We keep getting asked for a low wooden media console by people furnishing a living room around a big television. They want real wood on view and something that looks good from the side as well: no end grain at the corners of the top, and no gaps opening in winter, in homes that swing between about 35 and 60% humidity. The television and what stands beside it come to 40 kg, spread over the top, and it shouldn't sag more than 5 mm. Below that they need open space for three hi-fi-width devices side by side, each 430 mm wide, up to 200 mm high and 400 mm deep, 25 kg together, with the cables going out at the back. Remotes and games go in two drawers, 4 kg in each. I want to see at least 200 mm of a drawer's inside when it's open, and it mustn't jam when somebody pulls at one end of the front.

Keep it within 1800 long, 550 deep and 700 high. It's delivered assembled and two people carry it upstairs, so 40 kg at most. A flat mop needs 45 mm underneath. There will be small children about: a 25 kg child hanging on an open drawer must not bring it down, even with nothing on top.

We'd make about 300 a year. It should cost us around €400 to make, so that it can sell for about €950. We're a small joinery, there's no money for special tooling at that number, and there are only two people at the bench for any glue-up, so nothing that needs six hands before the glue grabs.

## Design

**Three devices and no post**

The devices set the layout. Three at 430 mm need 1290 mm in one clear run. A post in the middle of the shelf would help the top, but in a 1600 mm case it leaves two bays of 740 mm, and neither takes two devices. So the shelf stays open from leg to leg, 1520 mm, and the top has to span that by itself. Depth is 500 mm: 400 for a device and 100 for plugs.

The height adds up from the floor: 55 mm for the mop, a 40 mm rail, a 180 mm drawer opening, a 40 mm shelf rail, 245 mm clear and a 40 mm top rail, 600 in all. The closed base with its drawers can have a centre stile, front and rear. The stiles tie the shelf rails to the bottom rails, so both rows share the shelf's load.

I size for 50 kg on the top, 30 kg on the shelf and 5 kg in each drawer, to have something in hand.

The wood is pine. Oak is about 40% heavier and would take the console past 45 kg, and it would eat into the €400.

**A top that may not gap**

Pine moves about 1.1% across its grain over a year indoors. Over the 410 mm between the long rails that is 4.5 mm. A loose solid panel would need open seams, which the brief rules out. So I press 4 mm sawn pine boards on both faces of a 6 mm plywood core. The cross plies hold the boards, and like boards on the back keep the panel flat. The panel is 14 mm thick, flush with its frame, with seams of 0.25 mm. The core stands out 8 mm all round and is glued into grooves in the rails. The shelf is the same panel, and the end panels are built the same way.

The boards run lengthwise and give little stiffness across, so three battens, 25 x 18 mm, are glued under each panel and tenoned into the long rails.

Half of 50 kg, 245 N, comes on each top long rail. If its ends turn freely, the moment is 245 x 1.52 / 8 = 47 Nm. At the middle, where groove, mortise and screw hole leave about 10,200 mm³, that is 5 MPa, which is little for pine: C18 may carry 18 x 0.6 / 1.3 = 8 for years. Sag governs. The 45 x 40 rail alone, at about 230,000 mm⁴ and 9 GPa, would sag 5.4 mm. With the glued panel acting as a flange it has about 420,000 mm⁴ and sags 3 mm. The battens add under 1 mm. That is why the panel is glued in and not left floating.

**Corners without end grain**

A top laid over the frame shows end grain at both ends. So each leg meets its two top rails in a three-way mitre. Plain mitres would be glued largely on end grain, which is weak. Instead the leg's head carries two mitred laps, 8 and 9 mm thick, which are glued long grain to long grain in rebates cut into the rails' outer faces. Inside them is a square shoulder for the rails to sit on, with a 10 x 60 mm beech dowel up into each rail.

With stiff corners, 50 kg asks 245 x 1.52 / 12 = 31 Nm of each. A dowel has about 930 mm² of glue in the rail, which at 4 MPa holds 3.7 kN. The long rail's own dowel stands 10 mm from the shoulder's inner edge: 37 Nm. The end rail's dowel, at 22 mm, can add up to 82 Nm through the glued mitre, and the laps help. A person sitting in the middle, 1000 N, would ask about 95 Nm, too near the limit. On the front edge one rail takes nearly all of it, up to 190 Nm, and the two dowels' 119 Nm won't do. We don't sell it as a seat, but at 600 mm high it will be used as one, and the corners miss that. So the top rails must be deeper, to take longer and probably thicker dowels; how much has to be worked out for that person on the front edge, with a proper margin, and it adds height and weight.

The lower rails have ordinary tenons, 12 x 25 mm. Two meet inside each leg, so I cut their tips at 45 degrees and both go deeper. These two rows, with glued panels between them at the ends and back, take the sideways pushes.

**Drawers, and a child hanging on one**

Wooden runners are cheapest, but a drawer locks when it is pulled further off centre than its guided length over twice the friction. With 100 mm still guided and a friction of 0.3, that is 167 mm, and the front reaches 368 mm from its middle. Ball slides at about 0.05, with 90 mm still guided, lock only at 900 mm. So I buy ball slides, 350 mm long with 260 mm of travel. That shows 227 mm of the inside. Full extension would cost more and put more weight out in front.

The slides need flat faces at both sides of each opening. A guide at each end fills the corner out to the legs' inner faces, and one centre guide between the stiles carries a slide on each side.

The drawer front is 736 x 176 x 18 mm, with 2 mm all round. It grows about 2 mm in height, and its four screws sit at half height so that it grows equally up and down. A recess 25 mm deep in its top edge is the handle. The box stops 18 mm below the recess, so fingers get behind.

Now the child, with both drawers out and full, and nothing on top. On pads right under the legs, the case would have about 47 Nm in hand over the front ones: 64 from its own 27 kg at mid-depth, less 17 for the drawers. The drawer front would be 268 mm beyond them, so 175 N would tip it. A child of 25 kg is 245 N. Ballast at the back would need some 4 kg just to balance that, which is all the 40 kg limit leaves, with no margin.

So the two legs of each end stand on a foot bar, 40 x 20 mm, which reaches 45 mm out in front and has its front pad at the toe. The case's own weight now gives 27 x 9.81 x 0.293 = 78 Nm, the drawers take 9 of that, and the drawer front is only 217 mm beyond the pads. Tipping takes 69 / 0.217, about 318 N, 30% more than the child. A drawer that is empty or shut only helps, so both may be out at once.

With the child at one end of the front, one toe carries some 460 N, 47 mm ahead of the leg's footing. That is 22 Nm, or 8 MPa in the bar and 9 at the front leg's screw hole, where 18 x 0.9 / 1.3 = 12 is allowed for a short load, and about 45 N of pull on the screw in the rear leg. The toes are rounded, but a foot can still catch on them. That stays open: buyers have yet to be asked about it, and shorter toes need less drawer travel or weight at the back. A steel angle under the rear top rail, to be screwed to the wall, is there for a child who swings.

**One groove width, four hands**

At 300 a year everything is sawn, routed and drilled in simple jigs, from planed stock and plywood sheet. One groove width, 6.2 mm, serves every core, back and drawer bottom, and the tongues of the drawer boxes too. All lower rails share one tenon section. Mortise corners are relieved for a 6 mm cutter, so the tenons stay square. A 10 mm cutter leaves a small round between a leg's two laps, and the rails' tips are bevelled to clear it. The boards are plain rectangles. The outer faces are wire-brushed, washed white and matt varnished; drawer boxes stay bare.

Bought: slides, dowels, 4 mm wood screws, the wall angle and felt pads.

Each glue-up sets before the next:
1. Press the panels; glue the battens under top and shelf.
2. Glue up each end: panel, two rails, two legs, guide; then the foot bar, which its two screws clamp.
3. Glue the front frame, then the rear frame round its back panels.
4. Fit shelf and centre guide to the rear frame, then close with the front frame.
5. Put on one end, then the other. No move on the base closes more than four tenons.
6. Frame the top panel and lower it on to the eight leg dowels.
7. Finish. Glue the drawer boxes, and screw on their slide members and fronts. Screw the case members to the guides, push the drawers in, and fit angle and pads.

**Against the brief**

- Size: 1600 x 545 x 600 mm, with the foot bars. Met, with 100 mm of height left for the deeper top rails.
- Mass: about 36 kg. Met so far, though heavy for pine; the cored panels and the drawers are the price. Deeper top rails and heavier slides come on top of that, so the 40 kg is open again.
- Devices: 1520 mm clear, 245 mm high (205 mm under the wall angle, at the back), 500 mm deep, and open at the back for the cables. Met.
- Mop: 55 mm, between the foot bars. Met.
- No end grain at the top's corners: met by the mitres.
- Real wood on view: pine on the top, front and sides; plywood shows only in the back panels and drawer bottoms. Met.
- 40 kg on top, 5 mm of sag: I work out about 4 mm at 50 kg when new, so 3.2 mm at 40. But a television stays for years, and pine then creeps by some 60% more: 5.1 mm, before the top's own weight. Missed on paper, so the deeper top rails must be sized for this too. To be tested, with the corners.
- 25 kg on the shelf, 4 kg in a drawer: sized for 30 and 5. That is 147 N on each shelf rail, against 245 on a top rail, and 9 kg with the drawer on slides rated at 35. To be tested.
- No winter gaps: to be tested through a heating season.
- Drawer opening: 227 mm. Met.
- No jamming: good on paper, to be tested. The slides' detents also have to be pulled open first, probably 15 to 25 N.
- Child on a drawer: missed, because of the slides. The case itself stands off the wall, on paper, at 318 N against 245. The angle adds to that only if the buyer screws it to the wall, with a fixing that suits it, which we don't supply; a leaflet has to ask for both. The slides are rated at 35 kg a pair, and child, contents and drawer come to 34 kg, hung at the far end, and the centre guide's stub tenons rely on their glue. To be tested. That rating is for a load spread over the drawer, so we need a heavier class of slide, chosen for the child at the front; it will cost money, weight and perhaps some width of the box. Most of those open fully, so the travel has to be held to 260 mm, or the child tips the case sooner.
- Glue-ups for two: met for the base, at no more than four tenons and two panel edges a move. The top comes down on eight dowels at once, and a large panel is pressed with 14 boards, so those need a dry run, timed against the glue's open time.
- €400: not costed. Pine, shorter slides, one groove width and no special tooling serve it.

**Next**

The model that follows doesn't have the deeper top rails and the heavier slides yet. All four hold up its release.
1. Hang 25 kg on an open drawer, with the case off the wall and both drawers out: full, then empty, then with only that one full.
2. Do the same with the case held down, to try slides and guides.
3. Load a new top corner until it breaks.
4. Add up weight and cost again, against 40 kg and €400.

design.py (build123d, millimetres) builds the pieces and their assembly, and ends with product, the parts list, where each made piece names the folder of its shop programs. Its other words: bodies: what moves as one, the first standing still; joins: how the copies of a body hold; joints: a tree, each at 0 in the pose drawn; holds_by: the pair that keeps a setting, or hand, or load; stops: copies that meet at the end of a range; order: each copy with the way it comes from, and how far; show: about six seconds of the product at work; carries: the load of its use; yearly: how many are made in a year; spec: the ratings, loads, sizes and flows of such a product.

FILE: design.py
"""Low pine media console: a mitred top frame, an open shelf, and two drawers that open toward +x."""
from build123d import *

# Case
LENGTH, DEPTH, HEIGHT = 1600, 500, 600
LEG_X, LEG_Y = 45, 40  # the long rails are LEG_X wide, the end rails LEG_Y
RAIL = 40  # height of every rail
CLEARANCE, OPENING = 55, 180  # under the bottom rails; between them and the shelf rails
EASE, FOOT_R = 2, 4  # rounded edges and feet; a leg's inner rounds stop at the base, where the joints are flush
STILE = 40  # between the drawers
PAD_D, PAD_T = 30, 2  # felt under the foot bars
REACH, FOOT_H, TOE_R = 45, 20, 10  # a foot bar under each end stands out REACH in front, against tipping over an open drawer
LEG_Z = PAD_T + FOOT_H  # underside of the legs
SPAN_X, SPAN_Y = DEPTH - 2 * LEG_X, LENGTH - 2 * LEG_Y
Z_BASE = CLEARANCE + RAIL
Z_SHELF, Z_TOP = Z_BASE + OPENING, HEIGHT - RAIL  # undersides of the shelf rails and top rails
BAY, BAY_AT = (SPAN_Y - STILE) / 2, (SPAN_Y + STILE) / 4  # width and middle of a drawer opening

# Panels: sawn pine boards, pressed on both faces of a plywood core that holds them still; its rim is the tongue
BOARDS, END_BOARDS = 7, 2  # side by side in the top and the shelf; in an end panel
SEAM = 0.25  # hairline between a panel and its frame
BOARD_T, PLY, TONGUE_L, GROOVE_D = 4, 6, 8, 10  # thickness of boards and plywood; depth of tongues and grooves
FIT = 0.2  # play in glued joints
GROOVE, PANEL_T = PLY + FIT, PLY + 2 * BOARD_T
GROOVE_AT = PANEL_T / 2
BOARD_W, END_BOARD_W = (SPAN_X - 2 * SEAM) / BOARDS, (OPENING - 2 * SEAM) / END_BOARDS

# Joints: tenons in the base; behind the three-way mitres, two laps and a square shoulder with two dowels
CUTTER, RELIEF = 6, 2  # mortise corners are cleared by a round whose centre lies RELIEF inside
TENON_T, TENON_W, CHEEK, TIP_GAP = 12, 25, 8, 1  # rail tenons, CHEEK behind the outer face
STILE_TENON_W, STILE_TENON_L = 20, 20  # as thick as a rail's tenon
BATTEN_W, BATTEN_H = 25, 18  # under the top and the shelf
STUB_L, LEAD_IN = 15, 3  # stub tenons of battens and centre guide, with bevelled tips
LAP, LAP_R, NIB = 1 / 5, 5, 6  # a lap's share of the leg; round left between the laps, and the rails' bevel that clears it
DOWEL_D, DOWEL_L, DOWEL_PLAY, GLUE_ROOM = 10, 60, 0.1, 0.5  # fluted beech dowel 10 x 60, plain and DOWEL_PLAY under size
DOWEL_IN = 10  # from a lap, and from the leg's inner face
LEG_DOWELS = [(LEG_X - DOWEL_IN, LAP * LEG_Y + DOWEL_IN), (LAP * LEG_X + DOWEL_IN, LEG_Y - DOWEL_IN)]
DOWEL_HOLE = DOWEL_L / 2 + GLUE_ROOM
TENON_AT = CHEEK + TENON_T / 2
STUB_Z = RAIL - PANEL_T - BATTEN_H  # foot of the stub mortises in a rail
MORTISES_Z = [Z_BASE - GROOVE_D - TENON_W / 2, Z_SHELF + GROOVE_D + TENON_W / 2]
BATTENS = [i * SPAN_Y / 4 for i in (-1, 0, 1)]

# Two drawers: a box on bought slides, and an inset front that is screwed to it
SLIDE_L, SLIDE_H, SLIDE_T, STROKE = 350, 35, 13, 260  # standard 35 mm ball slide, three-quarter extension, for a side space of 12.7 to 13.5
SLIDE_HOLES = [-128, 0, 128]  # on the 32 mm system
WEB, CHANNEL_T, NECK_H, RACE_PLAY = 2, 10, 24, 0.1  # the slide's members, without balls, detent and release lever
SLIDE_Z, GUIDE_H = 35, 50  # slides and top of the end guides, above the bottom rails
GAP, FRONT_T = 2, 18  # all round the front; its thickness
GRIP_W, GRIP_H, GRIP_R = 120, 25, 20  # finger recess
BOX_L, BOX_H, BOX_Z, WALL = 360, 130, 5, 15  # the box hangs BOX_Z above the bottom rail
HOUSING_D, BOTTOM_Z, BOTTOM_IN = 6, 12, 5  # depth of grooves; middle of the bottom, and how far it lies in its groove
FRONT_SCREWS = [-270, -90, 90, 270]  # at half the front's height, so that it swells equally up and down
FRONT_W, FRONT_H, BOX_W = BAY - 2 * GAP, OPENING - 2 * GAP, BAY - 2 * SLIDE_T
BOX_AT, INSIDE_L, INSIDE_W = FRONT_T + BOX_L / 2, BOX_L - 2 * WALL, BOX_W - 2 * WALL
GUIDE_HOLES = [DEPTH / 2 - BOX_AT + x for x in SLIDE_HOLES]

# Hardware
SCREW_D, HEAD_D, CLEAR_D, PILOT_D = 4, 8, 4.5, 2.8  # countersunk wood screws and their holes
SCREW_L, SIDE_SCREW_L, FRONT_SCREW_L, FOOT_SCREW_L = 20, 12, 30, 50  # into the case, a drawer side, a drawer front and a leg
BRACKET_L, BRACKET_W, BRACKET_T = 40, 15, 2  # anti-tip angle under the rear top rail, to be screwed to the wall
BRACKET_HOLES = [17, 32]  # on its second hole it reaches out over a skirting board

ON_Z = (Align.CENTER, Align.CENTER, Align.MIN)
ON_YZ = (Align.CENTER, Align.MIN, Align.MIN)
ON_Y = (Align.CENTER, Align.MIN, Align.CENTER)


def mortise(w, h):
    """Outline of the mortise for a square tenon of w x h."""
    with BuildSketch() as outline:
        Rectangle(w + FIT, h + FIT)
        with GridLocations(w + FIT - 2 * RELIEF, h + FIT - 2 * RELIEF, 2, 2):
            Circle(CUTTER / 2)
    return outline.sketch


def make_leg(hand, rear):
    """Outer corner on the z axis, x across the case, y along it (toward -y if hand is -1)."""
    with BuildPart() as leg:
        with BuildSketch(Plane.XY.offset(LEG_Z)):
            RectangleRounded(LEG_X, LEG_Y, EASE, align=Align.MIN)
        extrude(amount=HEIGHT - LEG_Z)
        with BuildSketch(Plane.XY.offset(CLEARANCE)) as beside_base:
            Rectangle(LEG_X, LEG_Y, align=Align.MIN)
            fillet(beside_base.vertices().sort_by_distance((0, 0, 0))[0], EASE)
        extrude(amount=OPENING + 2 * RAIL)
        for plane, width in ((Plane.XZ, LEG_X), (Plane.YZ, LEG_Y)):  # mitre and foot on both outer faces
            with BuildSketch(plane) as side:
                Polygon((0, LEG_Z), (width, LEG_Z), (width, Z_TOP), (0, HEIGHT), align=None)
                fillet(side.vertices().group_by(Axis.Y)[0], FOOT_R)
            extrude(amount=LEG_X, both=True, mode=Mode.INTERSECT)
        to_long, to_end = Plane.XZ.offset(-LEG_Y), Plane.YZ.offset(LEG_X)
        for plane, width, depth in ((to_long, LEG_X, (1 - LAP) * LEG_Y), (to_end, LEG_Y, (LAP - 1) * LEG_X)):  # seat between the laps
            with BuildSketch(plane):
                with Locations((LAP * width, Z_TOP)):
                    RectangleRounded(width, 2 * RAIL, LAP_R, align=Align.MIN)
            extrude(amount=depth, mode=Mode.SUBTRACT)
        for plane, depth in ((to_long, LEG_Y - CHEEK), (to_end, CHEEK + TENON_T - LEG_X)):  # mortises that meet
            with BuildSketch(plane):
                with Locations([(TENON_AT, z) for z in MORTISES_Z]):
                    add(mortise(TENON_T, TENON_W))
            extrude(amount=depth, mode=Mode.SUBTRACT)
        for plane in (to_end, to_long) if rear else (to_end,):  # grooves for end panel and back panel
            with BuildSketch(plane):
                with Locations((GROOVE_AT, Z_BASE + OPENING / 2)):
                    RectangleRounded(GROOVE, OPENING + 2 * GROOVE_D + CUTTER, CUTTER / 2)
            extrude(amount=GROOVE_D, both=True, mode=Mode.SUBTRACT)
        with BuildSketch(to_long):  # notch for the corner of the shelf's tongue
            with Locations((LEG_X, Z_SHELF + RAIL - GROOVE_AT)):
                RectangleRounded(2 * GROOVE_D + CUTTER, GROOVE, CUTTER / 2)
        extrude(amount=GROOVE_D, mode=Mode.SUBTRACT)
        with Locations([(u, v, Z_TOP) for u, v in LEG_DOWELS]):
            Hole(DOWEL_D / 2, DOWEL_HOLE)
        with Locations((LEG_X / 2, LEG_Y / 2, LEG_Z)):  # for the foot bar's screw
            Cylinder(PILOT_D / 2, 2 * (FOOT_SCREW_L - FOOT_H), mode=Mode.SUBTRACT)
        if hand < 0:
            mirror(about=Plane.XZ, mode=Mode.REPLACE)
    return leg.part


def make_foot_bar():
    """Upside down, with the legs' side on z = 0; x across the case, from its middle, and the toe toward +x."""
    with BuildPart() as bar:
        with Locations((REACH / 2, 0)):
            Box(DEPTH + REACH, LEG_Y, FOOT_H, align=ON_Z)
        fillet(bar.edges().filter_by(Axis.Z).group_by(Axis.X)[-1], TOE_R)
        fillet(bar.edges().group_by(Axis.Z)[0], EASE)
        with Locations([(a * (DEPTH - LEG_X) / 2, 0, FOOT_H) for a in (-1, 1)]):
            CounterSinkHole(CLEAR_D / 2, HEAD_D / 2, counter_sink_angle=90)
    return bar.part


# Rails lie along x, with the outer face on y = 0, and z = 0 on the edge toward the opening.
def top_rail(length, width, post):
    """Grooved rail, mitred to its neighbour; it sits on a leg that is post wide, and is rebated for the leg's mitred lap."""
    with BuildPart() as rail:
        with BuildSketch(Plane.YZ) as section:
            Rectangle(width, RAIL, align=Align.MIN)
            fillet([v for v in section.vertices() if min(v.X, v.Y) < EASE], EASE)
            with Locations((width, RAIL - GROOVE_AT)):
                Rectangle(2 * GROOVE_D, GROOVE, mode=Mode.SUBTRACT)
        extrude(amount=length / 2, both=True)
        tip, heel, nib = length / 2, length / 2 - post, length / 2 - LAP * post
        with BuildSketch():
            Polygon((-tip, 0), (tip, 0), (heel, width), (-heel, width), align=None)
        extrude(amount=RAIL, mode=Mode.INTERSECT)
        for x, run, rise, depth in ((tip, post, RAIL, LAP * width + FIT / 2), (nib, NIB, NIB, width)):  # rebate; bevel of the tip
            with BuildSketch(Plane.XZ):
                Polygon((x, 0), (x, rise), (x - run, 0), align=None)
                mirror(about=Plane.YZ)
            extrude(amount=-depth, mode=Mode.SUBTRACT)
        with Locations([(end * (heel + DOWEL_IN), LAP * width + DOWEL_IN) for end in (-1, 1)]):
            Hole(DOWEL_D / 2, DOWEL_HOLE)
    return rail.part


def make_top_long_rail():
    with BuildPart() as rail:
        add(top_rail(LENGTH, LEG_X, LEG_Y))
        with BuildSketch(Plane.XZ.offset(-LEG_X)):
            with Locations([(x, STUB_Z + TENON_T / 2) for x in BATTENS]):
                add(mortise(BATTEN_W, TENON_T))
        extrude(amount=STUB_L + TIP_GAP, mode=Mode.SUBTRACT)
        with Locations((0, BRACKET_HOLES[0])):  # for the wall bracket; both rails have it, so that they are alike
            Hole(PILOT_D / 2, SCREW_L)
    return rail.part


def make_top_end_rail():
    return top_rail(DEPTH, LEG_Y, LEG_X)


def tenoned_rail(span, width, post, shelf, panel):
    """Rail of the base, grooved for the shelf and for an upright panel as needed; the tenons' tips are mitred."""
    with BuildPart() as rail:
        with BuildSketch(Plane.YZ) as section:
            Rectangle(width, RAIL, align=Align.MIN)
            fillet(section.vertices().group_by(Axis.Y)[-1].sort_by(Axis.X)[0], EASE)
            if shelf:
                with Locations((width, RAIL - GROOVE_AT)):
                    Rectangle(2 * GROOVE_D, GROOVE, mode=Mode.SUBTRACT)
            if panel:
                with Locations((GROOVE_AT, 0)):
                    Rectangle(GROOVE, 2 * GROOVE_D, mode=Mode.SUBTRACT)
        extrude(amount=span / 2, both=True)
        with BuildSketch(Plane.XY.offset(GROOVE_D)):
            with Locations((0, TENON_AT)):
                Trapezoid(span + 2 * (post - CHEEK - TIP_GAP), TENON_T, 45)
        extrude(amount=TENON_W)
    return rail.part


def make_end_rail(shelf):
    return tenoned_rail(SPAN_X, LEG_Y, LEG_X, shelf, panel=True)


def make_long_rail(shelf, rear):
    with BuildPart() as rail:
        add(tenoned_rail(SPAN_Y, LEG_X, LEG_Y, shelf, panel=rear))
        if shelf:
            with BuildSketch(Plane.XZ.offset(-LEG_X)):  # for the battens
                with Locations([(x, STUB_Z + TENON_T / 2) for x in BATTENS]):
                    add(mortise(BATTEN_W, TENON_T))
            extrude(amount=STUB_L + TIP_GAP, mode=Mode.SUBTRACT)
        with BuildSketch():  # for the stile
            with Locations((0, TENON_AT)):
                add(mortise(STILE_TENON_W, TENON_T))
        extrude(amount=STILE_TENON_L + TIP_GAP, mode=Mode.SUBTRACT)
    return rail.part


def make_stile(rear):
    with BuildPart() as stile:
        with BuildSketch():
            Rectangle(STILE, LEG_X, align=(Align.CENTER, Align.MIN))
            if rear:
                with Locations((-STILE / 2, GROOVE_AT), (STILE / 2, GROOVE_AT)):
                    Rectangle(2 * GROOVE_D, GROOVE, mode=Mode.SUBTRACT)
        extrude(amount=OPENING / 2, both=True)
        with Locations((0, TENON_AT)):
            Box(STILE_TENON_W, TENON_T, OPENING + 2 * STILE_TENON_L)
        with BuildSketch(Plane.XZ.offset(-LEG_X)):  # for the centre guide
            with Locations((0, SLIDE_Z - OPENING / 2)):
                add(mortise(TENON_T, SLIDE_H))
        extrude(amount=STUB_L + TIP_GAP, mode=Mode.SUBTRACT)
    return stile.part


def sawn(length, width, thickness):
    with BuildPart() as block:
        Box(length, width, thickness)
    return block.part


def make_panel_core():
    """Of the top or the shelf; its rim is glued in the grooves of all four rails."""
    return sawn(SPAN_Y + 2 * TONGUE_L, SPAN_X + 2 * TONGUE_L, PLY)


def make_panel_board():
    """Glued to the core over its whole face; the pressed panel is sanded flat before it is framed."""
    return sawn(SPAN_Y - 2 * SEAM, BOARD_W, BOARD_T)


def make_end_core():
    return sawn(SPAN_X + 2 * TONGUE_L, OPENING + 2 * TONGUE_L, PLY)


def make_end_board():
    return sawn(SPAN_X - 2 * SEAM, END_BOARD_W, BOARD_T)


def make_back_panel():
    return sawn(BAY + 2 * TONGUE_L, PLY, OPENING + 2 * TONGUE_L)


def cross_member(width, height, tenon_z):
    """Spans the case along x, on z = 0, with a stub tenon of its whole width at each end."""
    with BuildPart() as member:
        Box(SPAN_X, width, height, align=ON_Z)
        with BuildSketch(Plane.XY.offset(tenon_z)) as tenons:
            Rectangle(SPAN_X + 2 * STUB_L, width)
            chamfer(tenons.vertices(), LEAD_IN)
        extrude(amount=TENON_T)
    return member.part


def make_batten():
    return cross_member(BATTEN_W, BATTEN_H, 0)


def make_centre_guide():
    """Tenoned between the stiles and flush with them; it carries a slide on each of its z faces."""
    with BuildPart() as guide:
        add(cross_member(SLIDE_H, STILE, (STILE - TENON_T) / 2))
        with Locations([(x, 0) for x in GUIDE_HOLES]):
            Hole(PILOT_D / 2)
    return guide.part


def make_end_guide():
    """Fills the corner of bottom rail and end panel from leg to leg, flush with the legs, and carries a slide."""
    with BuildPart() as guide:
        Box(SPAN_X - FIT, LEG_Y - PANEL_T, GUIDE_H, align=ON_Z)
        with Locations(Plane.XZ):
            with Locations([(x, SLIDE_Z) for x in GUIDE_HOLES]):
                Hole(PILOT_D / 2)
    return guide.part


def make_drawer_front():
    """Face on y = 0, about its middle."""
    with BuildPart() as front:
        with BuildSketch(Plane.XZ):
            Rectangle(FRONT_W, FRONT_H)
            with Locations((0, FRONT_H / 2)):
                RectangleRounded(GRIP_W, 2 * GRIP_H, GRIP_R, mode=Mode.SUBTRACT)
        extrude(amount=-FRONT_T)
        grip = front.edges().filter_by(Plane.XZ).filter_by_position(Axis.Z, 0, FRONT_H / 2 - GAP)
        fillet(grip.filter_by_position(Axis.X, -GRIP_W, GRIP_W), EASE)
        with Locations([(x, FRONT_T) for x in FRONT_SCREWS]):
            Cylinder(PILOT_D / 2, 2 * (FRONT_SCREW_L - WALL), rotation=(90, 0, 0), mode=Mode.SUBTRACT)
    return front.part


# The walls of a drawer's box lie along x and stand on z = 0, with the inner face on y = 0.
def make_drawer_side():
    with BuildPart() as side:
        Box(BOX_L, WALL, BOX_H, align=ON_YZ)
        with Locations((0, 0, BOTTOM_Z)):
            Box(BOX_L, HOUSING_D, GROOVE, align=ON_Y, mode=Mode.SUBTRACT)
        with GridLocations(INSIDE_L + PLY, 0, 2, 1):  # housings that lock the tongues against a pull
            Box(GROOVE, HOUSING_D, BOX_H, align=ON_YZ, mode=Mode.SUBTRACT)
        with Locations([(x, WALL, SLIDE_Z - BOX_Z) for x in SLIDE_HOLES]):
            Cylinder(PILOT_D / 2, 2 * (SIDE_SCREW_L - WEB), rotation=(90, 0, 0), mode=Mode.SUBTRACT)
    return side.part


def make_drawer_end(front):
    """Back or inner front, with a tongue at each end that is as thick as the bottom."""
    with BuildPart() as end:
        Box(INSIDE_W, WALL, BOX_H, align=ON_YZ)
        Box(INSIDE_W + 2 * HOUSING_D - FIT, PLY, BOX_H, align=ON_YZ)
        with Locations((0, 0, BOTTOM_Z)):
            Box(BOX_W, HOUSING_D, GROOVE, align=ON_Y, mode=Mode.SUBTRACT)
        if front:
            with Locations(Plane.XZ):
                with Locations([(x, OPENING / 2 - BOX_Z) for x in FRONT_SCREWS]):
                    CounterSinkHole(CLEAR_D / 2, HEAD_D / 2, counter_sink_angle=90)
    return end.part


def make_drawer_bottom():
    return sawn(INSIDE_W + 2 * BOTTOM_IN, INSIDE_L + 2 * BOTTOM_IN, PLY)


# A slide lies along y and closes toward +y; the case is on x = 0, and the drawer on x = SLIDE_T.
def slide_section(play):
    """Outline of the drawer member with its ball races, grown by play."""
    with BuildSketch() as section:
        with Locations((CHANNEL_T / 2 + WEB / 4, 0)):
            RectangleRounded(CHANNEL_T - 1.5 * WEB + 2 * play, SLIDE_H - WEB + 2 * play, WEB + play)
        with Locations((SLIDE_T, 0)):
            Rectangle(SLIDE_T / 2, NECK_H + 2 * play, align=(Align.MAX, Align.CENTER))
    return section.sketch


def make_case_slide():
    with BuildPart() as member:
        Box(CHANNEL_T, SLIDE_L, SLIDE_H, align=(Align.MIN, Align.CENTER, Align.CENTER))
        with BuildSketch(Plane.XZ.offset(WEB - SLIDE_L / 2)):  # the closed end is the stop
            add(slide_section(0))
        extrude(amount=SLIDE_L, mode=Mode.SUBTRACT)
        with Locations(Plane.YZ.offset(WEB)):
            with Locations([(y, 0) for y in SLIDE_HOLES]):
                CounterSinkHole(CLEAR_D / 2, HEAD_D / 2, counter_sink_angle=90)
    return member.part


def make_drawer_slide():
    with BuildPart() as member:
        with BuildSketch(Plane.XZ.offset(WEB - SLIDE_L / 2)):
            add(slide_section(-RACE_PLAY))
            Rectangle(2 * (SLIDE_T - WEB), NECK_H - 2 * WEB, mode=Mode.SUBTRACT)
        extrude(amount=SLIDE_L - WEB)
        with Locations(Plane.ZY.offset(WEB - SLIDE_T)):
            with Locations([(0, y) for y in SLIDE_HOLES]):
                CounterSinkHole(CLEAR_D / 2, HEAD_D / 2, counter_sink_angle=90)
    return member.part


def make_wall_bracket():
    """One leg under the rail, on z = 0, and one toward the wall, on y = 0."""
    with BuildPart() as bracket:
        Box(BRACKET_W, BRACKET_L, BRACKET_T, align=ON_YZ)
        Box(BRACKET_W, BRACKET_T, BRACKET_L, align=ON_YZ)
        for plane in (Plane.XY.rotated((0, 0, 90)), Plane.ZX):
            with Locations(plane.offset(BRACKET_T)):
                with Locations([(at, 0) for at in BRACKET_HOLES]):
                    CounterSinkHole(CLEAR_D / 2, HEAD_D / 2, BRACKET_T, 90)
    return bracket.part


def make_dowel():
    with BuildPart() as dowel:
        Cylinder((DOWEL_D - DOWEL_PLAY) / 2, DOWEL_L)
        chamfer(dowel.edges().filter_by(GeomType.CIRCLE), 1)
    return dowel.part


def make_screw(length):
    with BuildPart() as screw:
        with BuildSketch(Plane.XZ):
            Polygon((0, 0), (0, -length), (SCREW_D / 2, SCREW_D - length),
                    (SCREW_D / 2, (SCREW_D - HEAD_D) / 2), (HEAD_D / 2, 0), align=None)
        revolve(axis=Axis.Z)
    return screw.part


def make_pad():
    with BuildPart() as pad:
        Cylinder(PAD_D / 2, PAD_T, align=ON_Z)
    return pad.part


# Places: the four faces of the case, and the three rows of rails. Left is -y, as seen from the drawers' side.
ALONG, ABOUT, OVER = Rot(0, 0, 90), Rot(0, 0, 180), Rot(0, 180, 0)
FRONT = Pos(DEPTH / 2, 0) * ALONG
REAR = ABOUT * FRONT
ENDS = [Pos(0, -LENGTH / 2), ABOUT * Pos(0, -LENGTH / 2)]
TOP, SHELF, BOTTOM = Pos(0, 0, Z_TOP), Pos(0, 0, Z_SHELF), Pos(0, 0, Z_BASE) * OVER
MIDDLE = Pos(0, 0, Z_BASE + OPENING / 2)
DRAWERS = [FRONT * Pos(a * BAY_AT, 0) for a in (-1, 1)]
BOXES = [d * Pos(0, BOX_AT, Z_BASE + BOX_Z) for d in DRAWERS]
SLIDES = [d * Pos(0, BOX_AT, Z_BASE + SLIDE_Z) * side * Pos(-BAY / 2, 0) for d in DRAWERS for side in (Pos(), OVER)]
CORNERS = {"Front left leg-1": (1, -1), "Front right leg-1": (1, 1), "Rear left leg-1": (-1, -1), "Rear right leg-1": (-1, 1)}


def in_corners(u, v, z):
    """Four places, u behind the long faces and v behind the end faces."""
    return [Pos(a * (DEPTH / 2 - u), b * (LENGTH / 2 - v), z) for a, b in CORNERS.values()]

def on_core(count, width):
    """Places of the boards on a core's show face, and of those that balance them on its back."""
    return [Pos(0, (i - (count - 1) / 2) * width, face * (PLY + BOARD_T) / 2) for face in (1, -1) for i in range(count)]


if __name__ == "__main__":
    top_long, top_end = make_top_long_rail(), make_top_end_rail()
    board, end_board, batten, dowel = make_panel_board(), make_end_board(), make_batten(), make_dowel()
    screw, side_screw, front_screw, foot_screw = (
        make_screw(length) for length in (SCREW_L, SIDE_SCREW_L, FRONT_SCREW_L, FOOT_SCREW_L))
    legs = in_corners(0, 0, 0)
    panels = [row * Pos(0, 0, RAIL - GROOVE_AT) * ALONG for row in (TOP, SHELF)]
    end_panels = [face * MIDDLE * Pos(0, GROOVE_AT) * Rot(90, 0, 0) for face in ENDS]
    bracket = REAR * TOP * OVER
    assembly = Compound(children=[
        legs[0] * ABOUT * make_leg(-1, rear=False),  # Front left leg-1
        legs[1] * ABOUT * make_leg(1, rear=False),  # Front right leg-1
        legs[2] * make_leg(1, rear=True),  # Rear left leg-1
        legs[3] * make_leg(-1, rear=True),  # Rear right leg-1
        *[face * TOP * top_long for face in (FRONT, REAR)],  # Top long rail
        *[face * TOP * top_end for face in ENDS],  # Top end rail
        FRONT * SHELF * make_long_rail(shelf=True, rear=False),  # Front shelf rail-1
        REAR * SHELF * make_long_rail(shelf=True, rear=True),  # Rear shelf rail-1
        *[face * SHELF * make_end_rail(shelf=True) for face in ENDS],  # Shelf end rail
        FRONT * BOTTOM * make_long_rail(shelf=False, rear=False),  # Front bottom rail-1
        REAR * BOTTOM * make_long_rail(shelf=False, rear=True),  # Rear bottom rail-1
        *[face * BOTTOM * make_end_rail(shelf=False) for face in ENDS],  # Bottom end rail
        FRONT * MIDDLE * make_stile(rear=False),  # Front stile-1
        REAR * MIDDLE * make_stile(rear=True),  # Rear stile-1
        *[p * make_panel_core() for p in panels],  # Panel core
        *[p * at * board for p in panels for at in on_core(BOARDS, BOARD_W)],  # Panel board
        *[row * Pos(0, y, STUB_Z) * batten for row in (TOP, SHELF) for y in BATTENS],  # Batten
        *[p * make_end_core() for p in end_panels],  # End core
        *[p * at * end_board for p in end_panels for at in on_core(END_BOARDS, END_BOARD_W)],  # End board
        *[REAR * MIDDLE * Pos(x, GROOVE_AT) * make_back_panel() for x in (BAY_AT, -BAY_AT)],  # Back panel
        *[Pos(0, a * (SPAN_Y + LEG_Y - PANEL_T) / 2, Z_BASE) * make_end_guide() for a in (-1, 1)],  # End guide

        Pos(0, STILE / 2, Z_BASE + SLIDE_Z) * Rot(90, 0, 0) * make_centre_guide(),  # Centre guide-1
        *[d * MIDDLE * make_drawer_front() for d in DRAWERS],  # Drawer front
        *[b * Rot(0, 0, a) * Pos(0, INSIDE_W / 2) * make_drawer_side() for b in BOXES for a in (90, -90)],  # Drawer side
        *[b * ABOUT * Pos(0, INSIDE_L / 2) * make_drawer_end(front=True) for b in BOXES],  # Drawer inner front
        *[b * Pos(0, INSIDE_L / 2) * make_drawer_end(front=False) for b in BOXES],  # Drawer back
        *[b * Pos(0, 0, BOTTOM_Z) * make_drawer_bottom() for b in BOXES],  # Drawer bottom
        *[s * make_case_slide() for s in SLIDES],  # Case slide
        *[s * make_drawer_slide() for s in SLIDES],  # Drawer slide
        *[s * Pos(WEB, y) * Rot(0, 90, 0) * screw for s in SLIDES for y in SLIDE_HOLES],  # Guide screw
        *[s * Pos(SLIDE_T - WEB, y) * Rot(0, -90, 0) * side_screw for s in SLIDES for y in SLIDE_HOLES],  # Side screw
        *[d * MIDDLE * Pos(x, FRONT_T + WALL) * Rot(-90, 0, 0) * front_screw for d in DRAWERS for x in FRONT_SCREWS],  # Front screw
        *[p * dowel for u, v in LEG_DOWELS for p in in_corners(u, v, Z_TOP)],  # Leg dowel
        bracket * make_wall_bracket(),  # Wall bracket-1
        bracket * Pos(0, BRACKET_HOLES[0], BRACKET_T) * screw,  # Bracket screw-1
        *[Pos(0, a * (LENGTH - LEG_Y) / 2, LEG_Z) * Rot(180, 0, 0) * make_foot_bar() for a in (-1, 1)],  # Foot bar
        *[p * OVER * foot_screw for p in in_corners(LEG_X / 2, LEG_Y / 2, PAD_T)],  # Foot screw
        *[Pos(REACH / 2, 0) * p * make_pad() for p in in_corners((PAD_D - REACH) / 2 + EASE, LEG_Y / 2, 0)],  # Floor pad
    ])


def copies(piece, count, group=1):
    """Names of the first, second, ... group of so many copies."""
    return [f"{piece}-{(group - 1) * count + i + 1}" for i in range(count)]


def put(names, way, travel):
    return {"put": [names] if isinstance(names, str) else names, "from": way, "travel": travel}


def lay_up(core, boards, face, back):
    half = len(boards) // 2
    return [{"put": [core]}, *[put(b, face, 20) for b in boards[:half]], *[put(b, back, 20) for b in boards[half:]]]


X, Y, Z, NX, NY, NZ = [1, 0, 0], [0, 1, 0], [0, 0, 1], [-1, 0, 0], [0, -1, 0], [0, 0, -1]
MADE = {
    "pine": [leg[:-2] for leg in CORNERS] + [
        "Top long rail", "Top end rail", "Front shelf rail", "Rear shelf rail", "Shelf end rail", "Front bottom rail",
        "Rear bottom rail", "Bottom end rail", "Front stile", "Rear stile", "Panel board", "Batten", "End board",
        "Drawer front", "Drawer side", "Drawer inner front", "Drawer back", "End guide", "Centre guide", "Foot bar"],
    "plywood": ["Panel core", "End core", "Back panel", "Drawer bottom"]}
PIECES = {name: {"folder": name.lower().replace(" ", "_"), "material": wood, "finish": wood} for wood in MADE for name in MADE[wood]}
SLIDE = {"bought": f"ball-bearing drawer slide {SLIDE_L} x {SLIDE_H}, side-mounted, travel {STROKE}, 35 kg a pair, hold-in detent, release lever",
         "material": "steel", "finish": "zinc steel", "grams": 140}
SCREWS = {"Guide screw": SCREW_L, "Bracket screw": SCREW_L, "Side screw": SIDE_SCREW_L, "Front screw": FRONT_SCREW_L, "Foot screw": FOOT_SCREW_L}
SIDES, HOLES = {1: "left", 2: "right"}, len(SLIDE_HOLES)
PANELS = {i: copies("Panel board", 2 * BOARDS, i) for i in (1, 2)}
END_PANELS = {i: copies("End board", 2 * END_BOARDS, i) for i in SIDES}
DRAWER = {"Drawer front": 1, "Drawer inner front": 1, "Drawer back": 1, "Drawer bottom": 1, "Drawer side": 2, "Drawer slide": 2,
          "Side screw": 2 * HOLES, "Front screw": len(FRONT_SCREWS)}

GLUED = []
for i, (leg, (a, b)) in enumerate(CORNERS.items(), 1):
    side, end = "Front" if a > 0 else "Rear", 1 if b < 0 else 2
    long_rail, end_rail = f"Top long rail-{1 if a > 0 else 2}", f"Top end rail-{end}"
    GLUED += [(leg, other) for other in (long_rail, end_rail, f"{side} shelf rail-1", f"{side} bottom rail-1", f"Shelf end rail-{end}",
                                         f"Bottom end rail-{end}", f"End core-{end}", f"Leg dowel-{i}", f"Leg dowel-{i + 4}", f"Foot bar-{end}")]
    GLUED += [(long_rail, end_rail), (end_rail, f"Leg dowel-{i}"), (long_rail, f"Leg dowel-{i + 4}"), (f"Foot bar-{end}", f"Floor pad-{i}")]
for i, side in enumerate(("Front", "Rear"), 1):
    GLUED += [(f"Top long rail-{i}", other) for other in ("Panel core-1", *copies("Batten", len(BATTENS), 1))]
    GLUED += [(f"{side} shelf rail-1", other) for other in ("Panel core-2", *copies("Batten", len(BATTENS), 2))]
    GLUED += [(f"{side} stile-1", other) for other in (f"{side} shelf rail-1", f"{side} bottom rail-1", "Centre guide-1")]
for i, boards in PANELS.items():
    GLUED += [(f"Panel core-{i}", b) for b in boards] + [(a, b) for a in copies("Batten", len(BATTENS), i) for b in boards[BOARDS:]]
for i, side in SIDES.items():
    GLUED += [(f"End core-{i}", other) for other in (*END_PANELS[i], f"Shelf end rail-{i}", f"Bottom end rail-{i}")]
    GLUED += [(f"End guide-{i}", other) for other in (f"Bottom end rail-{i}", END_PANELS[i][END_BOARDS])]
    GLUED += [(f"Top end rail-{i}", "Panel core-1"), (f"Shelf end rail-{i}", "Panel core-2")]
    GLUED += [(f"Back panel-{i}", other) for other in (f"Rear {side} leg-1", "Rear stile-1", "Rear shelf rail-1", "Rear bottom rail-1")]
    ends, bottom = (f"Drawer inner front-{i}", f"Drawer back-{i}"), f"Drawer bottom-{i}"
    GLUED += [(a, b) for a in (*ends, bottom) for b in copies("Drawer side", 2, i)] + [(bottom, end) for end in ends]

product = {
    "name": "Low pine media console",
    "yearly": 300,
    "pieces": {**PIECES, "Case slide": SLIDE, "Drawer slide": SLIDE,
               **{name: {"bought": f"WOOD {SCREW_D}x{length}"} for name, length in SCREWS.items()},
               "Leg dowel": {"bought": f"beech dowel {DOWEL_D} x {DOWEL_L}", "material": "beech", "finish": "beech"},
               "Wall bracket": {"bought": "steel anti-tip angle bracket 40 x 40 x 15 x 2", "material": "steel", "finish": "zinc steel"},
               "Floor pad": {"bought": "self-adhesive felt pad 30 x 2", "material": "felt", "finish": "beige felt"}},
    "bodies": {"case": ["Rear stile-1"],
               **{f"{side} drawer": [name for piece, count in DRAWER.items() for name in copies(piece, count, i)] for i, side in SIDES.items()}},
    "joins": [[a, b, "glue"] for a, b in GLUED],
    # The slides stop a drawer at both ends and their detents keep it shut; with their levers pressed it pulls right out.
    "joints": [{"name": f"{side} slide", "type": "slide", "on": "case", "moves": f"{side} drawer", "at": [DEPTH / 2, y, Z_BASE + SLIDE_Z],
                "axis": X, "range": [0, STROKE], "holds_by": [f"Drawer slide-{n}", f"Case slide-{n}"]}
               for side, y, n in (("left", -BAY_AT, 1), ("right", BAY_AT, 3))],
    "stops": [{"joint": f"{side} slide", "at": 0, "between": [f"Drawer slide-{n}", f"Case slide-{n}"]}
              for i, side in SIDES.items() for n in (2 * i - 1, 2 * i)],
    "order": [  # each group is clamped and left to set before it goes on
        *[{"group": name, "steps": [*lay_up(f"Panel core-{i}", PANELS[i], Z, NZ), put(copies("Batten", len(BATTENS), i), NZ, 20)]}
          for i, name in enumerate(("top panel", "shelf"), 1)],
        *[{"group": f"{SIDES[i]} panel", "steps": lay_up(f"End core-{i}", END_PANELS[i], *faces)} for i, faces in ((1, (NY, Y)), (2, (Y, NY)))],
        *[{"group": f"{side} end", "steps": [
            {"put": [f"Bottom end rail-{i}"]}, put(f"@{side} panel", Z, 20), put(f"Shelf end rail-{i}", Z, 20),
            put(f"Rear {side} leg-1", NX, 50), put(f"Front {side} leg-1", X, 50), put(f"End guide-{i}", Y if i == 1 else NY, 40),
            put(f"Foot bar-{i}", NZ, 20), put([f"Foot screw-{i}", f"Foot screw-{i + 2}"], NZ, 60)]}
          for i, side in SIDES.items()],
        {"group": "front frame", "steps": [{"put": ["Front bottom rail-1"]}, put("Front stile-1", Z, 40), put("Front shelf rail-1", Z, 40)]},
        {"group": "top", "steps": [
            {"put": ["@top panel"]}, put("Top long rail-1", X, 30), put("Top long rail-2", NX, 30),
            put("Top end rail-1", NY, 50), put("Top end rail-2", Y, 50)]},
        *[{"group": f"{side} box", "steps": [
            {"put": [f"Drawer inner front-{i}"]}, put(f"Drawer bottom-{i}", NX, 20), put(f"Drawer back-{i}", NX, 20),
            *[put(names, way, 30) for n, way in ((2 * i - 1, NY), (2 * i, Y))
              for names in (f"Drawer side-{n}", f"Drawer slide-{n}", copies("Side screw", HOLES, n))],
            put(f"Drawer front-{i}", X, 20), {"put": copies("Front screw", len(FRONT_SCREWS), i), "path": [[-40, 0, 0], [0, 0, OPENING]]}]}
          for i, side in SIDES.items()],
        {"put": ["Rear bottom rail-1"]}, put("Rear stile-1", Z, 40), put(copies("Back panel", 2), Z, 220), put("Rear shelf rail-1", Z, 40),
        put("@shelf", X, DEPTH), put("Centre guide-1", X, DEPTH), put("@front frame", X, 40),
        put("@left end", NY, 60), put("@right end", Y, 60), put(copies("Leg dowel", 8), Z, 80), put("@top", Z, 60),
        *[{"put": names, "path": [[0, 40 if n % 2 else -40, 0], [DEPTH, 0, 0]]} for n in (1, 2, 3, 4)
          for names in ([f"Case slide-{n}"], copies("Guide screw", HOLES, n))],
        put("@left box", X, DEPTH), put("@right box", X, DEPTH), put("Wall bracket-1", NX, 60),
        {"put": ["Bracket screw-1"], "path": [[0, 0, -60], [-60, 0, 0]]}, put(copies("Floor pad", 4), NZ, 10)],
    "show": [{"move": {"left slide": STROKE}, "seconds": 1.5}, {"move": {"right slide": STROKE}, "seconds": 1.5},
             {"move": {"left slide": 0}, "seconds": 1.5}, {"move": {"right slide": 0}, "seconds": 1.5}],
    "carries": [{"on": PANELS[1][:BOARDS], "newtons": 500}, {"on": PANELS[2][:BOARDS], "newtons": 300},
                {"on": ["Drawer bottom-1"], "newtons": 50}, {"on": ["Drawer bottom-2"], "newtons": 50}],
    "spec": {"size": [DEPTH + REACH, LENGTH, HEIGHT], "grams": 36000,
             "loads": [{"joint": f"{side} slide", "newtons": 250} for side in SIDES.values()]},  # a hard pull or push by hand
}
